**Greenhouse scouting robot on tracks: product brief**

**Who needs it, and why**
- Plant researchers walk tomato rows every day to photograph fruit, take leaf samples and measure the soil.
- They want a small robot that drives the aisles and does this the same way each time.

**Volume**
- 5 a year.

**What it does**
- Drives at 0.2 m/s or more on soft, wet soil and finds its way between the rows.
- Photographs the crop level and 45° upward.
- Cuts a leaf 250 to 350 mm above the soil and keeps hold of it. Rated load: 50 g.
- Measures the soil, the air and the light, and reports by mobile network.

**Limits**
- At most 400 mm wide and 400 mm long in travel, and 450 mm high at normal working height.
- Camera and leaf sampler can be set 70 mm higher for tall crops.
- At most 7 kg, so that one person can lift it.
- Drives and stands on a 20° ramp, also with the power off.
- 12 V supply, 4 hours at an average of 25 W.

**Instruments it must carry**
- Soil sensor: body 45 × 15 × 50 mm, five pins 2 mm thick and 65 mm long, 7 mm apart. The pins must be buried fully in soil of 1 MPa penetration resistance, also in hollows 8 mm deep.
- Camera: 44 × 44 mm in section, with a C-mount lens 68 mm long, 250 g together.

**Environment**
- Damp air up to 40 °C, sun, splashes, and wet soil on the running gear.

**Safety**
- One stop button halts all motion, and nothing may drop.
- Releasing the button must not restart anything.

**Design reasoning**

**What the brief asks of the structure**

Three cases size the robot: pushing the soil pins in, holding a leaf at full stretch, and a 20° ramp. I estimate the mass at 5 kg; adding up the pieces points nearer 5.7 kg, so I use 5.7 kg where weight is a load.

**Design decisions**

1. **Tracks carry it on wet soil.** The two ground runs are 222 mm long and 40 mm wide, so 56 N presses with about 3 kPa. Four wheels of the same width, each with a 20 mm long contact patch, would press with 17 kPa and sink sooner. The sprocket stands at the rear end of the ground run, which moves the tipping line back.

2. **Worm motors hold the ramp.** On 20° each track needs 56 N × sin 20° / 2 × 31 mm = 0.30 N m, before track drag. The motor is rated 0.65 N m at 80 rpm, which gives 0.26 m/s. Its worm locks with the power off; a spur gearbox would need a brake.

3. **A body that moves up between two plates.** Polished 2 mm aluminium plates carry wheels and motors. The inner frame hangs between them on four M8 studs in vertical slots with 82 mm of travel. A powered lift would add mass for a setting changed only as the crop grows. The studs rest on the slots' lower ends at working height, so slack nuts do not drop the body there. Raised and held by clamping alone, it could fall on a hand as the nuts are undone, so each slot ends in a hooked notch 12 mm further forward. The body is lifted, pushed forward and let down into the notches, 74 mm above working height; the studs must rise 7 mm to leave them. It is not clamped in between, where nothing carries the studs.

4. **The soil probe gets its own vertical drive.** Five tips need 15.7 mm² × 1 MPa = 16 N, the shanks about 18 N at 10 kPa, and the soil feeler 2 N: 36 N in all. The arm's shoulder, rated 0.67 N m, could push only about 3 N at 200 mm. A geared stepper therefore drives a 17-tooth, module 1 pinion on a fixed rack. At 0.28 to 0.31 N m on an 8.5 mm radius it gives 33 to 36 N, and the moving unit's weight brings this to 37 to 40 N. A size 9 profile rail guides the 110 mm stroke. Raised, the pin tips clear the soil by 35 mm; lowered, the sensor's face reaches 10 mm below track level.

5. **The soil itself sets the depth.** A sprung foot stands 14 mm below the sensor's face. Lifted 2 mm, it opens a switch, and the stepper goes 12 mm further. If hard ground stalls the pins first, the steps back to the home switch give the depth.

6. **Arm and camera are separate.** The arm has shoulder, elbow and wrist, with 90 mm from shoulder to elbow and 74 mm on to the wrist horn's face. At full stretch its estimated 0.17, 0.10 and 0.14 kg links and the 50 g leaf need 0.58 N m at the shoulder. A 250 g camera at the same reach would add 0.5 N m and exceed the servo's rated 0.67 N m. The camera therefore has its own tilt and pan beside the arm.

| Axis | Needed, N m | Rated, N m |
|---|---|---|
| Shoulder | 0.58 | 0.67 |
| Elbow | 0.25 | 0.67 |
| Wrist | under 0.07 | 0.67 |
| Camera tilt | 0.32 | 0.67 |
| Camera pan | 0.11 | 0.67 |

   Shoulder, elbow and tilt run between a servo horn and a ball bearing. Wrist, cutter and pan overhang on the servo's own bearing.

7. **A shear that keeps the leaf.** Two 1.8 mm blades of hardened 420 stainless overlap at a heel at every opening, so the edges always cross. A wave washer squeezed by 0.2 mm at 130 N/mm presses them together with 26 N. A foam pad pins the stalk on the leaf's side before the cut is through. The cutter servo gives 0.67 N m / 50 mm = 13 N at mid-blade, and 40 N stalled.

8. **A stop that does not drop the arm.** The button opens a relay that feeds tracks, probe, wrist, cutter, pan and lidar. On the computer's supply the lidar head would keep turning, so a 5 V, 1 A converter on the add-on board feeds it from the servo supply, behind the relay. Shoulder, elbow and tilt keep a separate 2 A supply and their last position. Behind the main fuse this supply would fail with it and drop arm and camera. It and the servos' pulse timer therefore branch off ahead of that fuse, through a 2 A fuse of their own and the main switch's second pole. The relay needs a reset press, so releasing the button starts nothing.

9. **Battery and heat.** Nine 18650 cells hold 9 × 3.7 V × 3.3 Ah = 110 Wh, or 4.4 h at 25 W. A fan blows filtered air up between the cells. With 12 W inside and 11 W of sun, air flow (1.3 W/K) and walls (0.7 W/K) give a rise of about 11 K.

**Making five a year**

No piece earns a mould or die at this volume.

- **Frame, track plates, sprocket discs, brackets:** 2 mm aluminium 5052-H32, laser-cut and mostly folded. Every inside bend radius is 2 mm. Clinch nuts give threads in thin sheet. Bearing seats are reamed after folding.
- **Wheels, spacers, couplings, pinion:** turned from acetal, aluminium and brass; the pinion is then hobbed. The rack is sawn from acetal bar and toothed.
- **Sampler parts and sensor holders:** PETG, filament-printed.
- **Case, junction box, probe guide and carrier, feeler, cell frames:** nylon powder, which needs no supports under bosses and lugs. Case and box are painted to seal them.
- **Blades:** laser-cut, hardened and ground.
- **Gaskets, pad, pack insulators, blade shim:** laser-cut from sheet. The soil feeler's spring is coiled from stainless wire.
- **Add-on board:** four layers, varnished against damp air.
- **Bought:** motors, servos, track chain, bearings, rail, cells, computer, router, lidar, ultrasonic units and the other sensors.

**Leads**

- Most leads enter the case through four floor glands and separate grommets.
- Each track motor's leads hang in a slack loop between ties, for the body's height setting. The probe's leads have a loop for its stroke.
- A spiral wrap takes the wrist and cutter leads round the arm.

**Assembly and service**

1. Press in the clinch nuts; join the frame sides with nose, cross and deck plates.
2. Build the shear and arm on the bench; pin the arm into its fork. Add the camera head.
3. Fit the chin plate with the front ultrasonic unit, then the studs.
4. Build the probe drive under the top plate and lower both into the frame.
5. Fill, wire and test the case on the bench; bolt it on from below.
6. Close the lid, which carries junction box and lidar. Six screws open it again.
7. Slide on the track units, tension the tracks at the top wheels, and tie the leads.
8. Test the stop with the arm stretched out, then the reset.

**Check against the brief**

- **Width 400 mm:** met; 339 mm over the tracks, 351 mm with the light sensor.
- **Length 400 mm:** met; about 360 mm with the arm in its travel pose, or 372 mm with the body raised.
- **Height 450 mm:** met; 404 mm at the antenna tips. Raised for tall crops it is about 478 mm.
- **70 mm higher setting:** met; 74 mm, with the studs resting in their notches.
- **Mass 7 kg:** met by estimate, at 5.7 kg; to be weighed.
- **Speed 0.2 m/s:** met on firm ground; 0.26 m/s at 12 V and rated torque, 0.23 m/s at 10.5 V and 0.57 N m. Slip and drag on soft, wet soil are to be tested.
- **Finding the way:** a lidar and three ultrasonic units are fitted; to be tested between real rows.
- **Air, light and reporting:** met, with an air probe, a light sensor and a mobile router.
- **20° ramp:** driving takes 0.30 of the rated 0.65 N m per track, before drag; standing is met by estimate, with tipping at about 35°, or 27° raised. Drag and grip on wet soil are to be tested.
- **Leaf at 250 to 350 mm:** met; the cut lies at about 290 mm in the travel pose, 230 mm with the arm lowered and 364 mm with the body raised.
- **50 g leaf:** met by estimate at full stretch. Cutting force and grip on real stalks are to be tested.
- **Camera views:** met for the right-hand row; with the tilt fully forward, pan 0° looks level and −45°, of its 50°, looks 45° up. The pan turns only 40° past straight ahead to the left, so the left row is taken on the way back.
- **Pins buried in 1 MPa soil:** to be tested; 37 N against 36 N is a thin margin. The nose lifts at about 43 N if the robot weighs 5.7 kg, but at 38 N if it weighs 5 kg. Trodden soil will stall the pins part way. If 1 MPa soil does too, the stepper's current limit must rise and the nose needs more weight.
- **8 mm hollow:** met at working height; 10 mm. With the body raised by 74 mm the pins enter level ground by only 1 mm, so soil is measured only with the body lowered. The buyer must say whether that will do; if not, the probe needs a longer stroke.
- **12 V supply:** met with a 12 V-class pack, 11.1 V nominal and 12.6 V full.
- **4 hours:** missed; the cells' full 110 Wh would last 4.4 h, but the robot turns home at 10.5 V, before they are empty. With about a fifth left, 88 Wh / 25 W = 3.5 h. Twelve cells would hold 147 Wh and give about 117 Wh / 25 W = 4.7 h, but a fourth column of three would run into the fuse holder on one side or the servo converter on the other. The case must grow and be laid out anew, and a discharge test must show 100 Wh above 10.5 V.
- **40 °C:** about 51 °C in the case; to be tested, as is splash resistance.
- **Wet soil on the running gear:** not shown; the wheel bearings are sealed, but the track motors' bare terminals and shafts need covers and seals.
- **Stop:** partly met. Tracks, probe, arm, camera and lidar halt, but the fan keeps turning. The buyer must say whether the guarded fan may run on, as without it the case could warm by 23 W / 0.7 W/K = 33 K. Releasing the button restarts nothing until reset is pressed. Whether the unpowered wrist, cutter and pan hold still is to be tested with the arm stretched out. The raised probe hangs on the stepper's detent, which must exceed 4 N × 8.5 mm / 13.7 = 2.5 mN m; otherwise it needs a brake.

Open weak spots: plates and motors clear the ground by only 14 mm; sinkage is to be measured. The blade works ahead of the tracks, so the robot must turn toward a row to cut; the buyer must give the aisles' width. With the main switch off the arm can sag, so it is folded first. A blown main fuse allows no folding; arm and camera then stand only while the main switch is on and the pack lasts, so a hand must hold them before it is turned off. Shoulder, elbow and tilt need brakes or balance springs, which the model lacks.

The larger pack is not in the model that follows. It, the motors' seals, the arm's and camera's brakes or springs and the buyer's answers hold up its release.

design.py (build123d, millimetres) builds the pieces and their assembly, and ends with product, the parts list, where each made piece names the folder of its shop programs. Its other words: bodies: what moves as one, the first standing still; joins: how the copies of a body hold; joints: a tree, each at 0 in the pose drawn; stops: copies that meet at the end of a range; couples: gears, screws, belts and cables; rolls: how it runs on the floor; springs: their two ends; cables: drawn only; order: each copy with the way it comes from, and how far; show: about six seconds of the product at work; along: threaded on before the wire is fixed; bends: pressed aside as the other moves; digs: goes into the ground; yearly: how many are made in a year; spec: the ratings, loads, sizes and flows of such a product; drives: what moves each axis; tools: tool points with their payload. Part 1 of 4:

FILE: design.py
"""Tracked greenhouse scouting robot: leaf sampler on a three-axis arm, camera on a two-axis mount, soil probe and lidar."""
import math

from build123d import *
from build123d.topology import SkipClean


SIDES = (-1, 1)  # left, right
SHEET = 2  # every plate and bracket
BEND_R = 2  # inside radius of every fold
FOLD = SHEET + BEND_R  # from a fold's outer face to where the flat begins
M3_HOLE, M4_HOLE, M5_HOLE, M8_HOLE = 3.4, 4.5, 5.3, 8.5
SMALL_PILOT, PILOT, LARGE_PILOT, PILOT_DEPTH = 1.7, 2.3, 2.8, 8.5  # for 2.2, 2.9 and 3.5 tapping screws
CLOSE_HOLE, KEY_HOLE, INSERT_HOLE, CLINCH_HOLE = 3.2, 6.2, 4, 4.2  # for M3: a close fit, room for the head, a heat-set insert, a clinch nut or standoff
M4_INSERT_HOLE = 5
M3_WASHER, M4_WASHER, M5_WASHER = 0.5, 0.8, 1
BOARD = 1.6
CORNER_R, TAB_R, RELIEF = 5, 2, 1  # plates' and flanges' corners; a fold's relief
LEAD_IN = 0.4  # chamfer at the mouth of a seat

# Track units; places in the side view are (y, z)
PLATE_X, PLATE_R = 125, 7  # inner face and corners of a track plate
PLATE_OUTLINE = [(-165, 58), (-142, 14), (114, 14), (114, 56), (58, 108), (46, 216), (-130, 216)]
PLATE_WINDOW = ((-16, 191), (42, 28))
TRACK_X, TRACK_W, TRACK_T, GROUSER = 149.5, 40, 3, 2
GROUSER_W, LINK_GAP, GUIDE_HORN = (3.4, 1.8), (4.8, 3), (4.4, 2, 6)  # root and tip; length and width; root, tip and height
WHEEL_D, WHEEL_W, WHEEL_CHAMFER = 40, 12, 0.5
WHEEL_HOLE, WHEEL_HOLE_R, WHEEL_HOLE_COUNT = 6, 14, 8
AXLE_Z = WHEEL_D / 2 + TRACK_T + GROUSER
ROAD_FRONT, ROAD_PITCH = -130, 61
ROAD_WHEELS = [(ROAD_FRONT + k * ROAD_PITCH, AXLE_Z) for k in range(3)]
TOP_WHEEL, NOSE_WHEEL = (-22, 92), (-153, 60)
WHEELS = [*ROAD_WHEELS, TOP_WHEEL, NOSE_WHEEL]
TENSION_SLOT = (62, 100)
WHEEL_BEARING = (5, 16, 5)  # 625-2RS, sealed against wet soil
WHEEL_SEAT_D, WHEEL_SEAT_DEPTH, WHEEL_SHOULDER_D = 15.94, (WHEEL_W + WHEEL_BEARING[2]) / 2, 13
CLIP_GROOVE, CLIP_SLOT = 16.8, 1.1  # circlip DIN 472 16 x 1: it keeps the wheel on its bearing when the acetal is warm
SPACER_BORE, LONG_SPACER, SHORT_SPACER = 5.1, 20, 4  # of metal, so that the axle bolt keeps its preload
LONG_SPACER_END, SHORT_SPACER_END = (10, 1), (8, 0.2)  # diameter and chamfer: they bear on the inner ring alone
SPROCKET_TEETH, SPROCKET_R, TOOTH_H, TOOTH_W = 21, 31, 4, (4, 1.6)  # pitch radius
SPROCKET = (92, SPROCKET_R + TRACK_T / 2 + GROUSER)  # it ends the ground run, so that the robot stands on a slope of 35 degrees, or 27 raised
DISC_GAP, STANDOFF_R = 25, 19
DISC_WINDOW, DISC_SPOKE = (12, 25), 9  # hub and rim radius
INNER_DISC_AT = TRACK_X - PLATE_X - DISC_GAP / 2 - SHEET
OUTER_DISC_AT = INNER_DISC_AT + SHEET + DISC_GAP
COUPLING_D, COUPLING_AT, COUPLING_BORE, COUPLING_SCREW_AT = 16, 2.5, 14, 4
COUPLING_L = OUTER_DISC_AT - COUPLING_AT
SPIGOT_D, SPIGOT_AF, SPIGOT_L, END_THREAD = 11, 8, 1.8, 9  # the flats drive, the end screw is set in threadlocker
MOTOR_BOX, MOTOR_END, MOTOR_CAN = (58, 40, 33), 18, (31.5, 52)  # worm gear motor 58 x 40
MOTOR_HOLES = [(x, y) for x in (-35, 13) for y in (-15, 15)]
MOTOR_BUSH, MOTOR_SHAFT, MOTOR_FLAT, MOTOR_OUT, MOTOR_THREAD = 13, 8, 3, 15, 6
STUD_Y, STUD_Z, STUD_L, STUD_TIP = (-105, 30), 116, 75, 138
HEIGHT_SLOT = (STUD_Z + (M8_HOLE - 8) / 2, 198)  # at the working height, where the probe reaches the soil, the studs rest in its lower end
HEIGHT_NOTCH, NOTCH_SHIFT = (190, HEIGHT_SLOT[1]), 12  # for tall crops they rest 74 higher, in a hooked notch so far in front of the slot
M8_NUT, M8_WASHER, SLOT_WASHER = 6.8, 1.6, (24, 2)

# Cable ties hold the leads at both ends of each slack loop
TIE_W, TIE_T, TIE_HEAD, TIE_SLOT = 2.5, 1, (4.7, 5, 3.6), (2, 4)
MOTOR_LEADS, PROBE_LEADS = (2, 2), (3, 3)  # count and diameter
STUD_TIE_X = 92
PLATE_TIES = [((2, 92), 90), ((20, 64), 0)]  # place and turn: at the loop's end, and over the motor, whose tags so take no pull
SIDE_TIE, CARRIER_TIE, CARRIER_LUG = (56, 104.5), (51, 54), (20, 10)  # for the probe's leads

# Inner frame
FRAME_X, FRAME_TOP, FRAME_FLANGE = 73, 189, 18
FRAME_FLANGE_Y, FLANGE_NOTCH = (-30, 92), (12, 42, 9.5)  # middle, length and depth: the probe's stepper is lowered through it
FRAME_OUTLINE = [(-42, 152), (-73, 152), (-105, 129), (-118, 117), (-98, 76), (-83, 76), (-62, 99), (84, 99), (104, 114), (104, 150), (82, 164), (92, 176)]
FRAME_WINDOWS = [((-22, 122), (68, 24)), ((63, 123), (34, 26)), ((24, 158), (76, 24))]
INNER_X = FRAME_X - SHEET
CROSS_FLANGE, CROSS_HOLE_DEPTH = 15, 10
NOSE_Y, NOSE_Z, NOSE_SLOPE, NOSE_L, NOSE_TIP, NOSE_TIP_R = -105, 130, 36, 38, 9, 30
NOSE_FLANGE, NOSE_HOLES = (14, 34), (19, 29)
NOSE_SLOTS, NOSE_SLOT_L, NOSE_EYE, NOSE_EYE_D = (6, 15, 24), 84, (-53, 13), 9
CROSS_L, CROSS_TAB, CROSS_PITCH = 32, 22, 11
CABLE_WAY, CABLE_WAY_Y, CROSS_SLOTS, CROSS_SLOT_L = (44, 14), -3, (86, 16), 30
DECK, REAR_PLATE = (-56, 153), (102, 131)  # middle of the outer face
DECK_END, DECK_ARM, DECK_SCREW = -22, 10, (-46, -12)  # it ends beside the probe, and its arm steadies the probe's guide
CHIN_Z, CHIN_Y, CHIN_FLANGE = 126.5, (-103, -70), -83
CHIN_NOTCH = (-50, 50, -82)  # the probe passes here
TOP_Y, TOP_WINDOWS = (-36, 92), [((0, 51), (102, 62)), ((27, -7), (48, 34))]
TOP_SCREWS = [(s * 63, 44) for s in SIDES]
CASE_BOLTS = [(x, y) for x in (-62, 62) for y in (-22, 82)]

# Standard servo: the ears' underside is z = 0, the output is the z axis, the long end lies toward -x
SERVO_L, SERVO_W, SERVO_UP, SERVO_DOWN, SERVO_END = 40.4, 20, 13, 27, 10.1
SERVO_MID = SERVO_END - SERVO_L / 2
EAR_L, EAR_T, EAR_HOLE, EAR_RIB = 54.5, 2.5, 4, (1.6, 2)
EAR_HOLES = [(SERVO_MID + x * 49.5 / 2, y * 5) for x in SIDES for y in SIDES]
HORN_Z, HORN_D, HORN_T, HORN_R, HORN_PILOT = 20, 20, 2.5, 7, 6.5
HORN_HOLES = [(HORN_R, 0), (0, HORN_R), (-HORN_R, 0), (0, -HORN_R)]
SERVO_WINDOW = SERVO_L + 0.6

# Servo brackets
CRADLE_DEPTH, CRADLE_BACK, CRADLE_FRONT, CRADLE_TAB = 31, 17, 10, 10
CRADLE_WALL, CRADLE_TAPER = (-30, 14), (-14, -9)
CRADLE_HOLES_X, CRADLE_HOLES_Z = (-11, -1, 9), (-20.5, -10.5)
PIVOT_BEARING, PIVOT_SEAT_D, PIVOT_STANDOFF = (3, 10, 4), 9.99, 3  # flanged 623, located by its flange and screwed to a clinch standoff
FORK_W, FORK_LEG, FORK_H = 57, 25, 48
FORK_HOLES = (-18, -6, 6, 18)
EAR_X = FORK_W / 2 - SHEET - HORN_Z  # a servo's ears, from the middle of its fork
ARM_X, HEAD_X, FORK_UP = -19.5, 66.5, NOSE_SLOTS[1]
UPPER_ARM, FOREARM, FOREARM_ROOT, FOREARM_TIP = 90, 54, 40, 22
FOREARM_TAPER, FOREARM_TONGUE = (-12, -30), 29
UPPER_SLOPE, FORE_SLOPE, WRIST_ROLL, JAW_OPEN, HEAD_SLOPE = 78, 73, -2.5, 9, 60

# Leaf sampler: the cutter servo's output is the z axis
WRIST_AT, HUB_D, HUB_L, BASE_T = (-22, 7), 22, 20, 8
HUB_FLAT = (8, -30)  # distance and direction: room for the cutter servo's lead
HUB_HOLES, HUB_COUNTERBORE, HUB_PILOT = HORN_HOLES[1:], 5.4, 6.2
SAMPLER_TIP, SAMPLER_TAIL, SAMPLER_Y = -84, 40, (-19, 10)
HUB_PAD = (-38, 22)  # its outer corner
FINGER_Y, FINGER_W = (6, 9), (6, 13)  # its tip; its width at root and tip
BLADE_T, BLADE_BEVEL, BEVEL_RUN_OUT = 1.8, 35, 20
SHIM_T = 0.6  # picked from 0.1 to 1.1 at assembly, so that the fixed blade lies level with the horn
BLADE_Z = HORN_Z - BLADE_T  # underside of the fixed blade; the moving blade lies on it and on the horn
RAIL_TOP, FINGER_TOP = BLADE_Z - SHIM_T, 10
BAR_Y, BAR_W, BAR_T, BAR_END = -12.5, 7, 6, -19
RAIL_Y = (BAR_Y - BAR_W / 2 - 1, BAR_Y + BAR_W / 2 + 1)
BAR_HOLE, BAR_SCREWS = 3.7, [(-80, BAR_Y), (-23, BAR_Y)]
FIXED_EDGE = ((-24, -5), (-76, -1.5))
CUTTER_RANGE = (-45, 5)
HEEL_R, HEEL_ANGLES, HEEL_END = (11.5, 23.5), (118, 190), (-10, -10)  # the blades overlap here at every opening, so their edges always cross
RIDE_R, RIDE_ANGLE, RIDE_OVER = 17.5, 188, 2  # a screw in the moving blade rides in a slot of the heel
WAVE_FREE, WAVE_GAP, WAVE_RATE = 1, 0.8, 130  # the lock nut squeezes its wave washer, which presses the blades together with 26 N
GRIP_X, GRIP_H, PAD_X, PAD_W, PAD_T, PAD_DROP = (-78, -24.5), 9, (-75, -25), 6, 6, 2.6  # under the moving blade a bar carries a soft pad, flush with the edge
ANVIL_BACK = 1  # behind the fixed edge: the pad pins the stalk here, on the leaf's side, before it is cut through, and is squeezed by 1.7 when shut
JAW_X, JAW_Y, JAW_T, JAW_RIB = (-83, 19), (-8.5, 14), 4, 1.5
JAW_RIB_X, JAW_RIB_Y, JAW_NOTCH, JAW_DIMPLES = (-81.5, -17), 3.5, ((-13, -10), (-6.5, -2)), (-79, -21)
JAW_SCREWS, JAW_SCREW_HOLE, JAW_PINS, JAW_PIN_HOLE, JAW_POCKET = [(-74, 0), (-28, 0)], 2.4, HORN_HOLES[::2], 3.3, 2
MOVING_BLADE_X, MOVING_BLADE_Y = (-79, -20), (-9.5, 5)
BLADE_ROOT = (11, -6.5, 9)  # its end beyond the axis and its two sides

# Camera: places in the pan servo's frame
CAMERA_W, CAMERA_L, CAMERA_Z, CAMERA_FRONT = 44, 48, 56.5, -32
CAMERA_HOLES = (-18, 2)
CAMERA_BRACKET_X, CAMERA_BRACKET_H, CAMERA_FOOT_Y = (-26, 12), 45.5, -8
C_MOUNT, MOUNT_L = 25.4, 8  # C mount, 1 inch, 32 threads an inch

# Soil probe: the rail's seat is y = 0, the sensor's face z = 0. Rail and rack stand on the guide, the stepper rides with the sensor
PROBE_AT, PROBE_UP, PROBE_DOWN = (-20, -17, 66), 34, 76  # down: the sensor's face reaches 10 under the tracks, into a hollow; up: its tips are 35 clear
SLIDE_L, SLIDE_W, SLIDE_H, SLIDE_WAIST, SLIDE_PITCH, SLIDE_HOLE = 138, 9, 6.5, 7.4, 20, (3.5, 6, 3.5)  # miniature profile rail, size 9
CARRIAGE_L, CARRIAGE_STEEL, CARRIAGE_W, CARRIAGE_H, CARRIAGE_GAP, CARRIAGE_THREAD = 28.9, 18.9, 20, 10, 2, 3
CARRIAGE_HOLES = [(x * 7.5, y * 5) for x in SIDES for y in SIDES]
GUIDE_PLAY, GUIDE_PLATE, GUIDE_WEB, GUIDE_X, GUIDE_RIB = 0.3, 4, 7, (-11.5, 7), (19, 31)  # the rib's depth at its foot and its head
GUIDE_FOOT, GUIDE_SHOULDER, GUIDE_LUG = (9, 3), 1.2, (10, 9)  # reach and thickness of the lower stop; the rail lies against the shoulder; width and height of the lug
GUIDE_TOP = FRAME_TOP - PROBE_AT[2]
GUIDE_HEAD, GUIDE_HEAD_AT, GUIDE_BOLT_GRID = (38, 50), (-3, 7), (28, 40)
GUIDE_BOLTS = [(GUIDE_HEAD_AT[0] + x * GUIDE_BOLT_GRID[0] / 2, GUIDE_HEAD_AT[1] + y * GUIDE_BOLT_GRID[1] / 2) for x in SIDES for y in SIDES]
CARRIAGE_Z = GUIDE_TOP - GUIDE_PLATE - CARRIAGE_L / 2 - PROBE_UP
SLIDE_Z = CARRIAGE_Z + (PROBE_UP - PROBE_DOWN) / 2
SLIDE_SCREWS_Z = [SLIDE_Z + k * SLIDE_PITCH for k in (-3, -2, -1, 2, 3)]  # through rail and guide into the rack
MODULE, PINION_TEETH, BACKLASH = 1, 17, 0.1
RACK_W, RACK_H, RACK_Z, RACK_THREAD = 10, 12, (-84, 54), 7
RACK_GAPS = range(-26, 17)  # counted, like the rack's ends, from the pinion's axis
PINION_R = MODULE * PINION_TEETH / 2
PINION_Y, PINION_Z = GUIDE_WEB + RACK_H - MODULE + PINION_R, CARRIAGE_Z - 6.5
RACK_SCREWS_Z = [z - PINION_Z for z in SLIDE_SCREWS_Z]
PINION_AT, PINION_HUB, PINION_W, PINION_SCREW_AT = 2.5, (14, 10), 9, 6.5
STEPPER_X = PINION_AT + PINION_HUB[1] + PINION_W / 2
STEPPER_W, STEPPER_L, GEARBOX_L, STEPPER_PILOT, STEPPER_SHAFT, STEPPER_FLAT, STEPPER_OUT = 28, 66, 34, 16, 6, 2.5, 20  # NEMA 11 with planetary gearbox
STEPPER_HOLE_R, STEPPER_SOCKET = 11, 58
STEPPER_HOLES = [(STEPPER_HOLE_R, 0), (0, STEPPER_HOLE_R), (-STEPPER_HOLE_R, 0), (0, -STEPPER_HOLE_R)]  # a key reaches the first three past the rack
MESH_SLOT = 1.2  # the stepper is shifted in its slots to set the backlash
HOME_T, HOME_L, HOME_Y, HOME_SCREWS_Y, HOME_SINK, HOME_TRIP = 5, 28, -9, (17.5, 24), 1.5, 7.5
HOME_Z = CARRIAGE_Z + PROBE_UP + HOME_TRIP  # the switch senses the carriage 2 before its upper stop
SENSOR_AT, SENSOR_TURN, SENSOR_BODY = (28, -31), -50, (45, 15, 50)
PIN_COUNT, PIN_PITCH, PIN_L, PIN_D = 5, 7, 65, 2
PIN_POTTED, PIN_HEAD = 12, (3.2, 1.5)  # the headed end that is cast into the sensor's resin
PINS = [((k - (PIN_COUNT - 1) / 2) * PIN_PITCH, 0) for k in range(PIN_COUNT)]
CARRIER_WALL, CARRIER_BACK, CARRIER_CHEEK, CARRIER_Z, CHEEK_REACH = 2.5, 5.5, 4, (32, 80), 17  # the back lies on the carriage, the cheek carries the stepper
CLAMP_D, SENSOR_NUB = 9, (10, 7)
CLAMP_AT, CLAMP_BOSS = (-10, 15), 14  # along and above the sensor's foot; from its middle plane
# A sprung feeler beside the sensor finds the soil wherever it lies: lifted by 2, its collar leaves the depth switch, and the sensor's face has 12 to go
FEELER_Y, FEELER_D, FEELER_BORE, FEELER_FOOT, FEELER_DROP, FEELER_LIFT = 17, 4.8, 5.4, (12, 2), 14, 16
LOWER_LUG = (FEELER_FOOT[1] - FEELER_DROP + FEELER_LIFT, 14)  # it stops the foot from above and the collar from below
COLLAR, COLLAR_SCREW = (5, 10, 6), 3  # set collar DIN 705 A 5
SPRING_WIRE, SPRING_D, SPRING_COILS, SPRING_FREE, SPRING_L = 0.5, 8, 13, 34, 27  # 0.7 N at rest, 2 N with the pins home
UPPER_LUG = (LOWER_LUG[1] + COLLAR[2] + SPRING_L, SENSOR_BODY[2] + CARRIER_WALL)
FEELER_L, FEELER_CHAMFER = FEELER_DROP + UPPER_LUG[1] + 0.5, 0.5
DEPTH_AT, DEPTH_BOSS = (3.5, FEELER_Y + COLLAR[1] / 2 + 1, LOWER_LUG[1] + 2), (13, 10)  # the switch's tip; its boss begins so far behind it, and is so high

# Case
CASE_W, CASE_L, CASE_R, CASE_Y, CASE_Z = 244, 168, 14, 12, 195
CASE_H, LID_H, CASE_WALL, CASE_FLOOR, RIM, RIM_H = 51, 21, 2.5, 2.5, 4, 6
CASE_REAR, LID_Z, CASE_TOP = CASE_Y + CASE_L / 2, CASE_Z + CASE_H, CASE_Z + CASE_H + LID_H
GASKET_W, GASKET_T, GROOVE_W, GROOVE_DEPTH = 2.6, 3, 3.4, 1.9  # the foam is squeezed by a third
GASKET_SINK = (GASKET_T + GROOVE_DEPTH) / 2
LUG_D, LUG_OUT, END_LUGS_Y, SIDE_LUG_X = 11, 7, (-50, 74), 20  # the front lug stands between arm and camera
LUGS = [*[(s * (CASE_W / 2 + LUG_OUT), y) for s in SIDES for y in END_LUGS_Y], *[(SIDE_LUG_X, CASE_Y + s * (CASE_L / 2 + LUG_OUT)) for s in SIDES]]
LUG_HOLE = 4  # in the lid: its M3 screws go in though lid and case shrink apart by 0.8 from corner to corner
LID_DIMPLES, LID_DIMPLE = [(s * 110, -50) for s in SIDES], (5, 2, 0.5)
TONGUE_L, TONGUE_T, TONGUE_H, TONGUE_PLAY = 24, 2, 3, 0.3  # four tongues centre the lid
BOSS_D, BOSS_H, FOOT_D, FOOT_CAP, CASE_EDGE_R, LID_EDGE_R = 7, 10, 12, (10, 6), 3, 5
FAN_AT, FAN_W, FAN_T, FAN_BORE, FAN_HUB, FAN_SEAT, GUARD_T = (6, 50.5), 40, 10, 37.4, 21, 4, 3.5  # it blows filtered air up between the cells
FAN_HOLES, FAN_HOLE, FAN_LEAD = [(x * 16, y * 16) for x in SIDES for y in SIDES], 3.5, (-30, 50.5)
VENTS, VENT_SLOT, VENT_PITCH = [((-33, -36), 8), ((92, -44), 5)], (24, 2), 5  # place and count; the air leaves under computer and motor driver, and water drains there
GLAND_HOLE, PROBE_HOLE, AERIAL_HOLE, LID_HOLE, LEAD_HOLE = 20.5, 12.5, 6.8, 12, 5
GROMMET_D, GROMMET_FLANGE, GROMMET_WEB, GROMMET_RECESS = 8, 1.5, 1.5, 8.6  # grommet 5 x 3 for a 1.5 panel
SEAL_T, SEAL_GAP = 1, 0.8  # flat rubber rings under all that passes the walls: free and squeezed
SEALED_WALL = CASE_WALL + SEAL_GAP
SEALS = {"Aerial": (6.35, 9.5), "Socket": (8, 11), "Probe": (12, 16), "Stop": (16, 20), "Gland": (20, 24), "Switch": (20, 23)}
GLANDS = [(x, y) for x in (-101, 101) for y in (-7, 26)]
GLAND_D, GLAND_AF, GLAND_H, GLAND_BORE = 20, 24, 25, 15  # M20 x 1.5; with its slit seal out, the bore passes the plugs and the camera's end of the USB lead
GLAND_SEATS_R, GLAND_SEAT_COUNT, GLAND_SEAT_D, GLAND_SEAL = 4.2, 5, 3.1, (14, 9)  # the seal's depth and length
SPARE_SEATS = [(0, 2), (1, 1)]  # gland and seat
AIR_AT, THERMO_AT, THERMO_SCREWS, THERMO_BOX, THERMO_L = (92, 50), (-85, -34), (-9.5, 9.5), (21, 26, 26), 16
COMPUTER_AT, COMPUTER_STACK = (-68, -64), 11
COMPUTER_HOLES = [(3.5 + x, 3.5 + y) for x in (0, 58) for y in (0, 49)]  # single-board computer, 58 x 49
ADDON_SIZE, ADDON_R, HEADER_AT = (65, 80), 3, (32.5, 52.5)
ADDON_POSTS, ADDON_POST_D = [(15, 69.5), (50, 69.5)], 5  # they back the plugs where the add-on board overhangs the computer
SERVO_NAMES = ("shoulder", "elbow", "wrist", "cutter", "camera tilt", "camera pan")
HELD_SERVOS = ("shoulder", "elbow", "camera tilt")  # they bear weight, and keep their supply when the drives are cut
SERVO_PLUGS = (*[name for name in SERVO_NAMES if name not in HELD_SERVOS], *HELD_SERVOS)
ADDON_PLUGS = {"logic": (6, 39), "servo rail": (5.5, 20.5), "pack": (59.7, 28), **{name: (14 + 6.5 * k, 8.2) for k, name in enumerate(SERVO_PLUGS)},
               **{name: (27 + 9.5 * k, 45) for k, name in enumerate(("air", "light", "thermometer", "receiver"))},
               "left sonar": (8, 63.5), "front sonar": (20, 63.5), "right sonar": (32, 63.5), "lidar": (44, 63.5), "soil": (56.5, 63.5),
               "tracks": (8, 75.5), "fan": (18.5, 75.5), "relay": (25.3, 75.5), "stepper": (36, 75.5), "home": (48.4, 75.5), "depth": (57.8, 75.5)}
DRIVER_AT, DRIVER_W, MODULE_W, MODULE_PITCH = (92, -44), 43, 21, 37
MODULES_AT = {"logic": (-93, -56, 0), "servo": (-60, 29, 180), "bms": (57, -44, 270), "relay": (72, 36, 270), "stepper": (19, 4, 180), "bus": (63, -5, 0)}
BUS_W, BUS_RAILS, BUS_POLES, POLE_PITCH = 30, {"ground": -9.5, "drive": 0, "switched": 9.5}, 5, 5
ROUTER_X, ROUTER_BODY, AERIAL_PITCH, AERIAL_Z, AERIAL_L = -71, (62, 44, 20), 12, 20, (189, 168)
SMA_D, SMA_JACK, SMA_MATED, SMA_NUT = 6.35, 11.4, 5.4, (8, 2)  # bulkhead jack: its thread's length, how much of it the plug covers, and its nut
ROUTER_SCREWS = [(-20, -48), (20, -48)]
PANEL = {"stop": (96, 22, 16.5), "switch": (68, 22, 20.2), "fuse": (47, 30, 12.5), "charge": (-33, 32, 8.5)}  # x, height and hole in the rear wall
RESET_Y, RESET_Z = 58, 36  # in the right wall, beside the stop button
SWITCH_POLE = 4.5  # the main switch's two poles lie so far under and over its middle
BATTERY_AT, CELL_D, CELL_HOLE, CELL_L, CELL_PITCH = (6, 18), 18.4, 18.8, 65, 20  # 18650 cells, 18.6 at their largest
CELL_FRAME_W, CELL_FRAME_T, CELL_FOOT, CELL_FOOT_T, STRIP_T = 63, 8, 36, 3.5, 0.2
INSULATOR_T, STRIP_TAG = 0.5, 26  # the strips' ends stay bare from here on, for the leads
BATTERY_Z = CASE_FLOOR + 0.5 + CELL_FRAME_W / 2
LIGHT_Y, LIGHT_Z, LIGHT_REACH, LIGHT_RISE, LIGHT_DROP, LIGHT_W, LIGHT_T, LIGHT_SCREWS = -30, 31, 43, 12, 6, 26, 3.6, (-8, 8)
LIGHT_RIB = (30, 2)  # reach and thickness

# Ultrasonic units: 45 x 20 boards with 16 mm transducers
SONAR_PITCH, SONAR_DROP, SONAR_DEPTH, SONAR_BOARD_AT = 26, 18, 17, 11.6
SONAR_BOARD, SONAR_CAN, CRYSTAL = (45, 20), 16, ((-5, 5), (5.5, 8.5))
HOLDER_FIELD = ((-4, 4), (-9, 8.5), (0, 1))  # sunk between the transducers
HOLDER_W, HOLDER_CHIN, SHOULDER_W, SHOULDER_Y, SHOULDER_Z = 52, -12, 62, -4, (4, 10)
SONAR_CANS = [(s * SONAR_PITCH / 2, 0) for s in SIDES]
SONAR_SCREWS, SONAR_HOLD = [(-20.5, -7.5), (20.5, 7.5)], [(-15, 8), (15, 8)]
FRONT_SONAR_Y, SIDE_SONAR = -106, (120, 70)

# Junction box and lidar
BOX_Y, BOX_W, BOX_H, BOX_WALL, BOX_LID_W, BOX_LID_H = 3, 96, 39, 2.5, 102, 8.5
BOX_R, BOX_LID_R, BOX_PLAY, BOX_LEDGE, BOX_NOTCHES, BOX_POST_D = 5, 8, 0.3, 3.5, 57, 8
KNOCKOUT_Z, KNOCKOUTS, SIDE_KNOCKOUTS = 13, [(-32.5, 15), (-11.5, 19), (11.5, 19), (32.5, 15)], [(-23, 19), (0, 19), (23, 19)]
BOX_RIM, BOX_RIM_H = 5.5, 3.5  # the walls thicken round the gaskets
BOX_POSTS = [(x * 38, y * 38) for x in SIDES for y in SIDES]
BOX_CABLE, LIDAR_CABLE, RECEIVER_Y, RECEIVER_BOSS = (0, -22), (4, 6), 18, 10
LIDAR_Y, LIDAR_D, LIDAR_POST, LIDAR_DECK, LIDAR_H = -5, 70, 31, 42, 62
LIDAR_POSTS = [(-28, -21), (28, -21), (-20, 38), (20, 38)]

CUT = Mode.SUBTRACT
UP, DOWN, RIGHT, LEFT, REAR, FRONT = (0, 0, 1), (0, 0, -1), (1, 0, 0), (-1, 0, 0), (0, 1, 0), (0, -1, 0)


# Features that many pieces share

def place(at, way=UP, x_dir=None):
    """A frame at a point, its z axis along way."""
    return Plane(at, x_dir=x_dir, z_dir=way).location


def block(xs, ys, zs, mode=Mode.ADD):
    with Locations((sum(xs) / 2, sum(ys) / 2, sum(zs) / 2)):
        Box(abs(xs[1] - xs[0]), abs(ys[1] - ys[0]), abs(zs[1] - zs[0]), mode=mode)


def rounds(d, points, way, length, mode=Mode.ADD):
    """Bosses or holes that run from each point along way."""
    with Locations(*[place(p, way) for p in points]):
        Cylinder(d / 2, length, align=(Align.CENTER, Align.CENTER, Align.MIN), mode=mode)


def mouths(d, points, way):
    """Lead-in chamfers of holes that run from each point along way."""
    with Locations(*[place(p, way) for p in points]):
        Cone(d / 2 + LEAD_IN, d / 2 - LEAD_IN, 2 * LEAD_IN, align=(Align.CENTER, Align.CENTER, Align.MIN), mode=CUT)


def level(points, z):
    return [(x, y, z) for x, y in points]


def holes(d, points):
    with Locations(*points):
        Circle(d / 2, mode=CUT)


def windows(places):
    for centre, size in places:
        with Locations(centre):
            RectangleRounded(*size, CORNER_R, mode=CUT)


def outline(points, mode=Mode.ADD):
    """A polygon that faces +z, whichever way round its corners are listed."""
    area = sum(a[0] * b[1] - a[1] * b[0] for a, b in zip(points, [*points[1:], points[0]]))
    Polygon(*(points if area > 0 else points[::-1]), align=None, mode=mode)


def tooth(root, root_width, tip, tip_width):
    """A trapezium along x."""
    outline([(root, -root_width / 2), (tip, -tip_width / 2), (tip, tip_width / 2), (root, root_width / 2)])


def corners(sketch, points):
    return [v for v in sketch.vertices() if any(math.dist((v.X, v.Y), p) < 0.01 for p in points)]


def tie_slots(leads, at, turn=0):
    """Two slots for a cable tie, with a web as wide as its leads between them."""
    with Locations(Location(at, turn)):
        with GridLocations(math.prod(leads) + TIE_SLOT[0], 0, 2, 1):
            RectangleRounded(*TIE_SLOT, 0.5, mode=CUT)


def fold(start, end, a, b):
    """A right-angle fold round the line from start to end, between the directions a and b."""
    start, a, b = Vector(start), Vector(a), Vector(b)
    arcs = [Edge.make_three_point_arc(start + a * r, start + (a + b).normalized() * r, start + b * r) for r in (BEND_R, FOLD)]
    ends = [Edge.make_line(start + way * BEND_R, start + way * FOLD) for way in (a, b)]
    add(Solid.extrude(Face(Wire(arcs + ends)), Vector(end) - start))


def turned(profile):
    """A body of revolution about z from (radius, z) points."""
    with BuildSketch(Plane.XZ) as section:
        outline(profile)
    revolve(section.sketch, Axis.Z)


def slab(width, length, radius, z, height, mode=Mode.ADD, at=(0, 0)):
    with BuildSketch(Plane.XY.offset(z)) as plan:
        with Locations(at):
            RectangleRounded(width, length, radius)
    extrude(plan.sketch, amount=height, mode=mode)


def hexagon(across, z, height, mode=Mode.ADD):
    with BuildSketch(Plane.XY.offset(z)) as plan:
        RegularPolygon(across / 2, 6, major_radius=False)
    extrude(plan.sketch, amount=height, mode=mode)


def polar(r, degrees):
    return (r * math.cos(math.radians(degrees)), r * math.sin(math.radians(degrees)))


# Standard fasteners

HEADS = {("cap", 3): (5.5, 3), ("button", 3): (5.7, 1.65), ("button", 4): (7.6, 2.2), ("button", 5): (9.5, 2.75),
         ("pan", 2.5): (5, 2.1), ("pan", 3): (5.6, 2.4), ("tapping", 2.2): (4.2, 1.8), ("tapping", 2.9): (5.5, 2.4), ("tapping", 3.5): (6.6, 2.9)}
NUTS = {3: (5.5, 2.4), 4: (7, 3.2), 5: (8, 4.7), 8: (13, M8_NUT)}


def make_screw(kind, d, length):
    head, high = HEADS[kind, d]
    tip, lead = (0.1 * d, 0.8 * d) if kind == "tapping" else (0.38 * d, 0.12 * d)
    with BuildPart() as screw:
        turned([(0, -length), (tip, -length), (d / 2, lead - length), (d / 2, 0), (head / 2, 0), (head / 2, high), (0, high)])
        fillet(screw.edges().sort_by(Axis.Z)[-1], high * (0.1 if kind == "cap" else 0.8 if kind == "button" else 0.55))
        if kind in ("cap", "button"):
            hexagon(0.65 * d, high / 2, high, CUT)
        else:
            block((-0.45 * d, 0.45 * d), (-0.1 * d, 0.1 * d), (high / 2, high), CUT)
            block((-0.1 * d, 0.1 * d), (-0.45 * d, 0.45 * d), (high / 2, high), CUT)
    return screw.part


def make_set_screw(d, length):
    with BuildPart() as screw:
        turned([(0, -length), (0.38 * d, -length), (d / 2, 0.12 * d - length), (d / 2, 0), (0, 0)])
        hexagon(d / 2, -0.4 * d, d, CUT)
    return screw.part


def make_nut(d, collar=0.0):
    across, high = NUTS[d]
    with BuildPart() as nut:
        turned([(d / 2, 0), (across / 2 - 0.05, 0), (0.6 * across, 0.06 * across), (0.6 * across, high - 0.06 * across), (across / 2 - 0.05, high), (d / 2, high)])
        hexagon(across, 0, high, Mode.INTERSECT)
        if collar:
            turned([(d / 2, high), (0.47 * across, high), (0.4 * across, high + collar), (d / 2, high + collar)])
    return nut.part


def make_ring(bore, outside, high, z=0.0):
    with BuildPart() as ring:
        turned([(bore / 2, z), (outside / 2, z), (outside / 2, z + high), (bore / 2, z + high)])
    return ring.part


def make_circlip():
    outer, lug, back, eye, gap = CLIP_GROOVE / 2, 3.8, 2, 1.7, 4.2
    reach, across = outer - lug + eye, gap / 2 + eye
    turn = math.asin(across / reach)
    with BuildPart() as ring:
        with BuildSketch() as flat:
            Circle(outer + back)
            holes(2 * outer - 1.6 * back, [(0, -0.2 * back)])  # off centre: the ring thins toward its lugs
            with Locations(Rot(0, 0, math.degrees(turn)) * Pos(-gap / 4, -outer)):
                Rectangle(2 * eye + gap / 2, 2 * lug)
            mirror(about=Plane.YZ)
            Circle(outer, mode=Mode.INTERSECT)
            Rectangle(gap, 2 * outer, align=(Align.CENTER, Align.MAX), mode=CUT)
            fillet(flat.vertices(), 0.2 * back)
            holes(eye, [(s * across, -reach * math.cos(turn)) for s in SIDES])
        extrude(amount=1)
    return ring.part


def make_clinch_nut():
    with BuildPart() as nut:
        turned([(1.5, -0.9), (CLINCH_HOLE / 2, -0.9), (CLINCH_HOLE / 2, 0), (3.15, 0), (3.15, 1.5), (1.5, 1.5)])
    return nut.part


def make_seal(name):
    """It lies under a flange at z = 0."""
    return make_ring(*SEALS[name], SEAL_T, -(SEAL_T + SEAL_GAP) / 2)


def make_grommet():
    """The panel lies under z = 0."""
    with BuildPart() as grommet:
        rounds(GROMMET_D, [(0, 0, 0), (0, 0, -GROMMET_WEB - GROMMET_FLANGE)], UP, GROMMET_FLANGE)
        fillet(grommet.edges().filter_by(GeomType.CIRCLE), 0.6)
        rounds(LEAD_HOLE, [(0, 0, 0)], DOWN, GROMMET_WEB)
        Hole(1.5)
    return grommet.part


def closed_tie(bundle):
    """A cable tie drawn tight round a section; the leads run along y, under its head."""
    top, (length, width, high) = bundle.bounding_box().max.Y, TIE_HEAD
    with BuildPart() as tie:
        with BuildSketch(Plane.XZ):
            add(offset(bundle, TIE_T, mode=Mode.PRIVATE))
            add(bundle, mode=CUT)
        extrude(amount=TIE_W / 2, both=True)
        block((-length / 2, length / 2), (-width / 2, width / 2), (top, top + high))
    return tie.part


def make_slot_tie(count, d):
    """The web between its slots lies under z = 0."""
    with BuildSketch() as bundle:
        outline([(-count * d / 2, -SHEET), (count * d / 2, -SHEET), (count * d / 2, d), (-count * d / 2, d)])
        fillet(bundle.vertices().group_by(Axis.Y)[-1], d / 2)
    return closed_tie(bundle.sketch)


def make_stud_tie():
    count, d = MOTOR_LEADS
    with BuildSketch() as bundle:
        Circle(4)
        outline([(0, 0), polar(4, 30), (count * d / 2 - 0.3, 4 + d), (0.3 - count * d / 2, 4 + d), polar(4, 150)])
    return closed_tie(bundle.sketch)


def make_stud():
    with BuildPart() as stud:
        rounds(8, [(0, 0, 0)], DOWN, STUD_L)
        chamfer(stud.edges().filter_by(GeomType.CIRCLE), 0.6)
    return stud.part


def make_standoff(d, across, length, male=0):
    with BuildPart() as standoff:
        hexagon(across, 0, length)
        rounds(d, [(0, 0, length)], DOWN, 7 if male else length, CUT)
        if male:
            rounds(d, [(0, 0, 0)], DOWN, male)
    return standoff.part


def make_inner_ring(size):
    bore, outside, width = size
    return make_ring(bore, bore + 0.315 * (outside - bore), width)


def make_outer_ring(size, flange=0.0):
    bore, outside, width = size
    race, shield, r = (bore + 0.315 * (outside - bore)) / 2 + 0.03, 0.42 * outside, outside / 2
    rim = [(r, width - 1), (r + flange, width - 1), (r + flange, width)] if flange else [(r, width)]
    with BuildPart() as ring:
        turned([(race, 0.3), (shield, 0.3), (shield, 0), (r, 0), *rim, (shield, width), (shield, width - 0.3), (race, width - 0.3)])
    return ring.part


# Track units

def make_track_plate():
    with BuildPart() as plate:
        with BuildSketch() as side:
            outline(PLATE_OUTLINE)
            fillet(side.vertices(), PLATE_R)
            windows([PLATE_WINDOW])
            holes(M5_HOLE, [*ROAD_WHEELS, NOSE_WHEEL])
            for y, (low, high), d in [(TOP_WHEEL[0], TENSION_SLOT, M5_HOLE), *[(y - shift, span, M8_HOLE) for y in STUD_Y for shift, span in ((0, HEIGHT_SLOT), (NOTCH_SHIFT, HEIGHT_NOTCH))]]:
                with Locations((y, (low + high) / 2)):
                    SlotCenterToCenter(high - low, d, rotation=90, mode=CUT)
            with Locations(*[(y - NOTCH_SHIFT / 2, HEIGHT_NOTCH[1] - 1) for y in STUD_Y]):  # the way from slot to notch
                Rectangle(NOTCH_SHIFT, M8_HOLE, mode=CUT)
            for at, turn in PLATE_TIES:
                tie_slots(MOTOR_LEADS, at, turn)
            with Locations(SPROCKET):
                Circle((MOTOR_BUSH + 1) / 2, mode=CUT)
                holes(M4_HOLE, MOTOR_HOLES)
        extrude(amount=SHEET)
    return plate.part


def track_path():
    """The wheels that the track wraps: centre, pitch radius, and the angles at which it arrives and leaves."""
    r = (WHEEL_D + TRACK_T) / 2
    wheels = [(SPROCKET, SPROCKET_R), (TOP_WHEEL, r), (NOSE_WHEEL, r), (ROAD_WHEELS[0], r)]
    leaves = [math.degrees(math.atan2(b[1] - a[1], b[0] - a[0]) - math.acos((ra - rb) / math.dist(a, b))) % 360 for (a, ra), (b, rb) in zip(wheels, wheels[1:] + wheels[:1])]
    return [(Vector(c), r, leave - (leave - leaves[k - 1]) % 360, leave) for k, ((c, r), leave) in enumerate(zip(wheels, leaves))]


def track_loop(grow):
    arcs = [[c + Vector(polar(r + grow, angle)) for angle in (a, (a + b) / 2, b)] for c, r, a, b in track_path()]
    return [edge for arc, following in zip(arcs, arcs[1:] + arcs[:1]) for edge in (Edge.make_three_point_arc(*arc), Edge.make_line(arc[2], following[0]))]


def track_links(phase):
    """A frame on each link, x pointing outward. Link 0 lies on the sprocket's rearmost tooth."""
    edges = track_loop(0)
    length = sum(e.length for e in edges)
    count = round(length * SPROCKET_TEETH / (2 * math.pi * SPROCKET_R))
    frames = []
    for k in range(count):
        run = (SPROCKET_R * math.radians(-track_path()[0][2]) + (k + phase) * length / count) % length
        for edge in edges:
            if run <= edge.length:
                way = edge.tangent_at(run / edge.length)
                frames.append(Location(edge.position_at(run / edge.length), math.degrees(math.atan2(way.Y, way.X)) - 90))
                break
            run -= edge.length
    return frames


def make_track():
    half, links = TRACK_T / 2, track_links(0)
    with BuildPart() as horn:
        with BuildSketch():
            tooth(0, GUIDE_HORN[0], -half - GUIDE_HORN[2], GUIDE_HORN[1])
        extrude(amount=1, both=True)
    with BuildPart() as gap:  # between the knuckles; the sprocket's teeth enter two rows of them
        Box(TRACK_T + 2, *LINK_GAP)
    with BuildPart() as band:
        with BuildSketch():
            add(Face(Wire(track_loop(half)), [Wire(track_loop(-half))]))
            with Locations(*track_links(0.5)):
                tooth(0, GROUSER_W[0], half + GROUSER, GROUSER_W[1])
        extrude(amount=TRACK_W / 2, both=True)
    rows = lambda feature, places: [link * Pos(0, 0, s * z) * feature.solid() for link in links for s in SIDES for z in places]
    with SkipClean():
        return band.solid().cut(*rows(gap, (3.2, (DISC_GAP + SHEET) / 2, TRACK_W / 2))).fuse(*rows(horn, [WHEEL_W / 2 + 1.5]))


WHEEL_HOLES = [polar(WHEEL_HOLE_R, 360 * k / WHEEL_HOLE_COUNT) for k in range(WHEEL_HOLE_COUNT)]


def make_wheel():
    with BuildPart() as wheel:
        Cylinder(WHEEL_D / 2, WHEEL_W, align=(Align.CENTER, Align.CENTER, Align.MIN))
        with Locations((0, 0, WHEEL_W)):
            CounterBoreHole(WHEEL_SHOULDER_D / 2, WHEEL_SEAT_D / 2, WHEEL_SEAT_DEPTH)
        rims = wheel.edges().filter_by(GeomType.CIRCLE)
        chamfer([e for e in rims if e.radius > WHEEL_D / 2 - 0.1 or e.center().Z > WHEEL_W - 0.1], WHEEL_CHAMFER)
        rounds(CLIP_GROOVE, [(0, 0, WHEEL_W - WHEEL_SEAT_DEPTH + WHEEL_BEARING[2])], UP, CLIP_SLOT, CUT)
        rounds(WHEEL_HOLE, level(WHEEL_HOLES, 0), UP, WHEEL_W, CUT)
    return wheel.part


def spacer(length, d, edge):
    with BuildPart() as sleeve:
        Cylinder(d / 2, length, align=(Align.CENTER, Align.CENTER, Align.MIN))
        chamfer(sleeve.edges().filter_by(GeomType.CIRCLE).sort_by(Axis.Z)[-1], edge)
        Hole(SPACER_BORE / 2)
    return sleeve.part


def make_long_spacer():
    return spacer(LONG_SPACER, *LONG_SPACER_END)


def make_short_spacer():
    return spacer(SHORT_SPACER, *SHORT_SPACER_END)


STANDOFF_HOLES = [polar(STANDOFF_R, a) for a in (60, 180, 300)]


def sprocket_face():
    root, (hub, rim) = SPROCKET_R - TRACK_T / 2, DISC_WINDOW
    with BuildSketch() as openings:
        Circle(rim)
        Circle(hub, mode=CUT)
        with PolarLocations(STANDOFF_R, len(STANDOFF_HOLES), start_angle=60):
            Rectangle(STANDOFF_R, DISC_SPOKE, mode=CUT)
        fillet(openings.vertices(), 1.5)
    with BuildSketch() as face:
        Circle(root)
        with PolarLocations(root, SPROCKET_TEETH):
            tooth(-0.5, TOOTH_W[0], TOOTH_H, TOOTH_W[1])
        add(openings.sketch, mode=CUT)
        holes(M3_HOLE, STANDOFF_HOLES)
    return face.sketch


def make_inner_disc():
    with BuildPart() as disc:
        extrude(sprocket_face(), amount=SHEET)
        Hole(COUPLING_D / 2 + 0.15)
    return disc.part


def make_outer_disc():
    with BuildPart() as disc:
        extrude(sprocket_face(), amount=SHEET)
        with BuildSketch():
            Circle(SPIGOT_D / 2 + 0.1)
            Rectangle(SPIGOT_AF + 0.2, 2 * SPIGOT_D, mode=Mode.INTERSECT)
        extrude(amount=SHEET, mode=CUT)
    return disc.part


def drill_point(d):
    return d / 2 / math.tan(math.radians(59))


def make_coupling():
    r, end, bore, spigot = COUPLING_D / 2, COUPLING_L + SPIGOT_L, MOTOR_SHAFT / 2, SPIGOT_D / 2
    with BuildPart() as coupling:
        turned([(0, COUPLING_BORE + 1 + drill_point(7.8)), (3.9, COUPLING_BORE + 1), (3.9, COUPLING_BORE), (bore, COUPLING_BORE), (bore, 0.4), (bore + 0.4, 0), (r - 0.5, 0), (r, 0.5),
                (r, COUPLING_L - 0.5), (r - 0.5, COUPLING_L), (spigot, COUPLING_L), (spigot, end - 0.3), (spigot - 0.3, end), (2, end),
                (2, end - END_THREAD), (1.65, end - END_THREAD), (1.65, end - END_THREAD - 2), (0, end - END_THREAD - 2 - drill_point(3.3))])
        for s in SIDES:  # driving flats
            block((s * SPIGOT_AF / 2, s * r), (-r, r), (COUPLING_L, end), CUT)
        rounds(4, [(0, 0, COUPLING_SCREW_AT)], RIGHT, r, CUT)  # M4 set screw
    return coupling.part


def make_track_motor():
    (length, width, high), (can_d, can_l) = MOTOR_BOX, MOTOR_CAN
    mid, back = (MOTOR_END - length / 2, 0), MOTOR_END - length - can_l
    with BuildPart() as motor:
        rounds(can_d, [(back, 0, -high / 2)], RIGHT, can_l)
        fillet(motor.faces().sort_by(Axis.X)[0].edges(), 1.5)
        rounds(12.6, [(back, 0, -high / 2)], LEFT, 2.4)  # rear bearing
        rounds(6, [(back - 2.4, 0, -high / 2)], RIGHT, 0.8, CUT)
        rounds(3.2, [(back - 2.4, 0, -high / 2)], RIGHT, 0.8)
        rounds(2.5, [(back, s * 11, -high / 2 + s * 5) for s in SIDES], RIGHT, 1, CUT)
        slab(length, width, 3, -high, high, at=mid)
        rounds(MOTOR_BUSH, [(0, 0, 0)], UP, 1)
        rounds(MOTOR_SHAFT + 0.05, [(0, 0, 1)], DOWN, 26, CUT)
        rounds(4, level(MOTOR_HOLES, 0), DOWN, MOTOR_THREAD, CUT)
        for s in SIDES:  # terminals
            block((back + 1, back + 4), (s * 4 - 0.3, s * 4 + 0.3), (-high / 2 - can_d / 2 + 1.5, -high / 2 - can_d / 2 - 3))
    return motor.part


def make_track_motor_shaft():
    with BuildPart() as shaft:
        rounds(MOTOR_SHAFT - 0.02, [(0, 0, -25)], UP, 25 + MOTOR_OUT)
        chamfer(shaft.edges().sort_by(Axis.Z)[-1], 0.4)
        block((MOTOR_FLAT, MOTOR_SHAFT), (-MOTOR_SHAFT, MOTOR_SHAFT), (MOTOR_OUT - 12, MOTOR_OUT), CUT)
    return shaft.part


# Inner frame

NOSE = Location((0, NOSE_Y, NOSE_Z), (NOSE_SLOPE, 0, 0))
CROSS = Location((0, *REAR_PLATE), (-90, 0, 0))
CHIN = Pos(0, CHIN_FLANGE, CHIN_Z)
CROSS_HOLES, CROSS_SPAN = ((-size / 2, size / 2) for size in (CROSS_PITCH, CROSS_TAB))
FRAME_SCREWS = [tuple((frame * Pos(0, y, -CROSS_HOLE_DEPTH)).position)[1:] for frame, ys in ((NOSE, NOSE_HOLES), (CROSS, CROSS_HOLES), (CHIN, CROSS_HOLES)) for y in ys]
DECK_SCREWS = [(DECK[0] + y, DECK[1] - CROSS_HOLE_DEPTH) for y in CROSS_HOLES]

def make_right_side(tied=True):
    """x = 0 is its outer face."""
    (front, rear), top = FRAME_FLANGE_Y, FRAME_TOP - FOLD
    with BuildPart() as side:
        with BuildSketch(Plane.YZ) as face:
            outline([(rear, top), (front, top), (front, top - FOLD), *FRAME_OUTLINE])
            fillet(corners(face, FRAME_OUTLINE), CORNER_R)
            windows(FRAME_WINDOWS)
            holes(M8_HOLE, [(y, STUD_Z) for y in STUD_Y])
            holes(M3_HOLE, FRAME_SCREWS)
            if tied:
                tie_slots(PROBE_LEADS, SIDE_TIE)
        extrude(amount=-SHEET)
        fold((-FOLD, front, top), (-FOLD, rear, top), RIGHT, UP)
        with BuildSketch(Plane.XY.offset(FRAME_TOP)) as flange:
            outline([(-FOLD, front), (-FOLD, rear), (-FRAME_FLANGE, rear), (-FRAME_FLANGE, front)])
            with Locations((-FRAME_FLANGE, FLANGE_NOTCH[0])):
                RectangleRounded(2 * FLANGE_NOTCH[2], FLANGE_NOTCH[1], TAB_R, mode=CUT)
            fillet(flange.vertices().group_by(Axis.X)[0], TAB_R)
            holes(M4_HOLE, [(x - FRAME_X, y) for x, y in CASE_BOLTS if x > 0])
            holes(CLINCH_HOLE, [(x - FRAME_X, y) for x, y in TOP_SCREWS if x > 0])
        extrude(amount=-SHEET)
    return side.part


def make_left_side():
    with BuildPart() as side:
        add(mirror(make_right_side(tied=False), Plane.YZ, mode=Mode.PRIVATE))
        rounds(M3_HOLE, [(0, y, z) for y, z in DECK_SCREWS], RIGHT, SHEET, CUT)
    return side.part


def end_flanges(span, screws, sides=SIDES):
    """The flanges, with clinch nuts, by which a plate is screwed to the frame's sides."""
    for s in sides:
        fold((s * (INNER_X - FOLD), span[0], -FOLD), (s * (INNER_X - FOLD), span[1], -FOLD), UP, (s, 0, 0))
        with BuildSketch(Plane.YZ.offset(s * INNER_X)) as flange:
            outline([(span[0], -FOLD), (span[0], -CROSS_FLANGE), (span[1], -CROSS_FLANGE), (span[1], -FOLD)])
            fillet(flange.vertices().group_by(Axis.Y)[0], TAB_R)
            holes(CLINCH_HOLE, [(y, -CROSS_HOLE_DEPTH) for y in screws])
        extrude(flange.sketch, amount=-s * SHEET)


def plate_outline(front, rear, span, tip=0):
    """A plate's face, relieved where its flanges end."""
    x = INNER_X - FOLD
    right = [(x - RELIEF, front), (x - RELIEF, span[0]), (x, span[0]), (x, span[1]), (x - RELIEF, span[1]), (x - RELIEF, rear)]
    outline([*([(0, front - tip)] if tip else []), *right, *[(-x, y) for x, y in right[::-1]]])


def make_nose_plate():
    with BuildPart() as plate:
        with BuildSketch() as face:
            plate_outline(0, NOSE_L, NOSE_FLANGE, NOSE_TIP)
            fillet(corners(face, [(0, -NOSE_TIP)]), NOSE_TIP_R)
            with Locations(*[(0, y) for y in NOSE_SLOTS]):
                SlotOverall(NOSE_SLOT_L, M3_HOLE, mode=CUT)
            holes(NOSE_EYE_D, [NOSE_EYE])
            holes(M3_HOLE, [(HEAD_X + x, FORK_UP) for x in FORK_HOLES[:2]])
        extrude(amount=-SHEET)
        end_flanges(NOSE_FLANGE, NOSE_HOLES)
    return plate.part


def make_cross_plate():
    with BuildPart() as plate:
        with BuildSketch():
            plate_outline(-CROSS_L / 2, CROSS_L / 2, CROSS_SPAN)
            with Locations((0, CABLE_WAY_Y)):
                SlotOverall(*CABLE_WAY, mode=CUT)
            with GridLocations(*CROSS_SLOTS, 2, 2):
                SlotOverall(CROSS_SLOT_L, M3_HOLE, mode=CUT)
        extrude(amount=-SHEET)
        end_flanges(CROSS_SPAN, CROSS_HOLES)
    return plate.part


def make_deck_plate():
    x, y, (screw_x, screw_y) = FOLD - INNER_X, CROSS_L / 2, (DECK_SCREW[0], DECK_SCREW[1] - DECK[0])
    free = [(DECK_END, -y), (DECK_END, y), *[(screw_x + s * DECK_ARM / 2, reach) for s, reach in ((1, y), (1, screw_y + DECK_ARM / 2), (-1, screw_y + DECK_ARM / 2), (-1, y))]]
    with BuildPart() as plate:
        with BuildSketch() as face:
            outline([(x + RELIEF, y), (x + RELIEF, CROSS_SPAN[1]), (x, CROSS_SPAN[1]), (x, CROSS_SPAN[0]), (x + RELIEF, CROSS_SPAN[0]), (x + RELIEF, -y), *free])
            fillet(corners(face, free), TAB_R)
            holes(M3_HOLE, [(screw_x, screw_y)])
            with GridLocations(0, CROSS_SLOTS[1], 1, 2):
                with Locations((-CROSS_SLOTS[0] / 2, 0)):
                    SlotOverall(CROSS_SLOT_L, M3_HOLE, mode=CUT)
        extrude(amount=-SHEET)
        end_flanges(CROSS_SPAN, CROSS_HOLES, SIDES[:1])
    return plate.part


def make_chin_plate():
    front, rear = (y - CHIN_FLANGE for y in CHIN_Y)
    left, right, depth = CHIN_NOTCH
    with BuildPart() as plate:
        with BuildSketch():
            plate_outline(front, rear, CROSS_SPAN)
            with Locations(((left + right) / 2, rear)):
                RectangleRounded(right - left, 2 * (CHIN_Y[1] - depth), CORNER_R, mode=CUT)
            holes(M3_HOLE, [(x, FRONT_SONAR_Y + y - CHIN_FLANGE) for x, y in SONAR_HOLD])
        extrude(amount=-SHEET)
        end_flanges(CROSS_SPAN, CROSS_HOLES)
    return plate.part


GUIDE_NUTS = [(PROBE_AT[0] + x, PROBE_AT[1] + y) for x, y in GUIDE_BOLTS]


def make_top_plate():
    with BuildPart() as plate:
        with BuildSketch():
            with Locations((0, sum(TOP_Y) / 2)):
                RectangleRounded(2 * FRAME_X, TOP_Y[1] - TOP_Y[0], CORNER_R)
            holes(M4_HOLE, CASE_BOLTS)
            holes(CLINCH_HOLE, GUIDE_NUTS)
            holes(M3_HOLE, TOP_SCREWS)
            windows(TOP_WINDOWS)
        extrude(amount=SHEET)
    return plate.part


# Servos and their brackets

def make_servo():
    mid, far = (SERVO_MID, 0), SERVO_END - SERVO_L
    with BuildPart() as case:
        slab(SERVO_L, SERVO_W, 1.2, -SERVO_DOWN, SERVO_DOWN + SERVO_UP, at=mid)
        with BuildSketch(Plane.XZ):
            outline([(far, SERVO_UP - 3), (far + 5, SERVO_UP), (far, SERVO_UP)])
        extrude(amount=SERVO_W, both=True, mode=CUT)
        for z in (-3.5, 5 - SERVO_DOWN):  # seams of gear cover and floor
            with BuildSketch(Plane.XY.offset(z)):
                with Locations(mid):
                    Rectangle(SERVO_L + 1, SERVO_W + 1)
                    RectangleRounded(SERVO_L - 0.6, SERVO_W - 0.6, 1, mode=CUT)
            extrude(amount=0.4, mode=CUT)
        slab(EAR_L, SERVO_W - 1, 1.6, 0, EAR_T, at=mid)
        rounds(EAR_HOLE, level(EAR_HOLES, 0), UP, EAR_T, CUT)
        with BuildSketch(Plane.XZ):  # a rib on each ear
            for s in SIDES:
                outline([(SERVO_MID + s * x / 2, EAR_T + z) for x, z in ((SERVO_L, 0), (EAR_L - 1, 0), (SERVO_L, EAR_RIB[1]))])
        extrude(amount=EAR_RIB[0] / 2, both=True)
        rounds(13, [(0, 0, SERVO_UP)], UP, 1.5)
        rounds(10, [(-8, 0, SERVO_UP)], UP, 1.5)
        rounds(6, [(0, 0, SERVO_UP - 2)], UP, 4, CUT)
        block((SERVO_END - 1.5, SERVO_END), (-2.3, 2.3), (1.5 - SERVO_DOWN, 4.5 - SERVO_DOWN), CUT)  # the lead leaves here
    return case.part


def make_servo_output():
    with BuildPart() as output:
        turned([(0, SERVO_UP - 2), (2.95, SERVO_UP - 2), (2.95, SERVO_UP + 2), (4.5, SERVO_UP + 2), (4.5, HORN_Z - HORN_T), (HORN_D / 2, HORN_Z - HORN_T), (HORN_D / 2, HORN_Z), (0, HORN_Z)])
        rounds(3, level(HORN_HOLES, HORN_Z), DOWN, HORN_T, CUT)
        rounds(3, [(0, 0, HORN_Z)], DOWN, 7.5, CUT)
    return output.part


def fork_legs(points, axis_at, tip, planes):
    """The horn leg and the bearing leg of a fork."""
    for (plane, inward), horn in zip(planes, (True, False)):
        with BuildSketch(plane) as leg:
            outline(points)
            with Locations(axis_at):
                Circle(tip)
                holes(HORN_PILOT if horn else PIVOT_SEAT_D, [(0, 0)])
                if horn:
                    holes(CLOSE_HOLE, HORN_HOLES)
        extrude(leg.sketch, amount=inward * SHEET)


def make_base_fork():
    x, y = FORK_W / 2 - FOLD, FORK_LEG / 2
    with BuildPart() as fork:
        with BuildSketch():
            Rectangle(2 * x, FORK_LEG)
            holes(CLINCH_HOLE, [(h, 0) for h in FORK_HOLES])
        extrude(amount=SHEET)
        for s in SIDES:
            fold((s * x, -y, FOLD), (s * x, y, FOLD), DOWN, (s, 0, 0))
        fork_legs([(-y, FOLD), (y, FOLD), (y, FORK_H), (-y, FORK_H)], (0, FORK_H), y, [(Plane.YZ.offset(s * FORK_W / 2), -s) for s in (1, -1)])
        mouths(PIVOT_SEAT_D, [(-FORK_W / 2, 0, FORK_H)], RIGHT)
    return fork.part


def make_forearm():
    y, root = FORK_W / 2 - FOLD, FOREARM_ROOT / 2
    far, tip = SERVO_END - SERVO_L - CRADLE_TAB, FOREARM_TIP / 2
    with BuildPart() as forearm:
        with BuildSketch() as web:
            half = [(root, y), (-root, y), (-root, y - SHEET), (far, FOREARM_TONGUE / 2)]
            outline([*half, *[(a, -b) for a, b in half[::-1]]])
            fillet(web.vertices().group_by(Axis.X)[0], TAB_R)
            with Locations((SERVO_MID, 0)):
                RectangleRounded(SERVO_WINDOW, SERVO_W + 0.6, 1, mode=CUT)
            holes(M3_HOLE, EAR_HOLES)
        extrude(amount=-SHEET)
        for s in SIDES:
            fold((-root, s * y, -FOLD), (root, s * y, -FOLD), UP, (0, s, 0))
        edge = [(root, -FOLD), (root, FOREARM_TAPER[0]), (tip, FOREARM_TAPER[1]), (tip, -FOREARM)]
        fork_legs([*edge, *[(-a, b) for a, b in edge[::-1]]], (0, -FOREARM), tip, [(Plane.XZ.offset(s * FORK_W / 2), -s) for s in (1, -1)])
        mouths(PIVOT_SEAT_D, [(0, FORK_W / 2, -FOREARM)], FRONT)
    return forearm.part
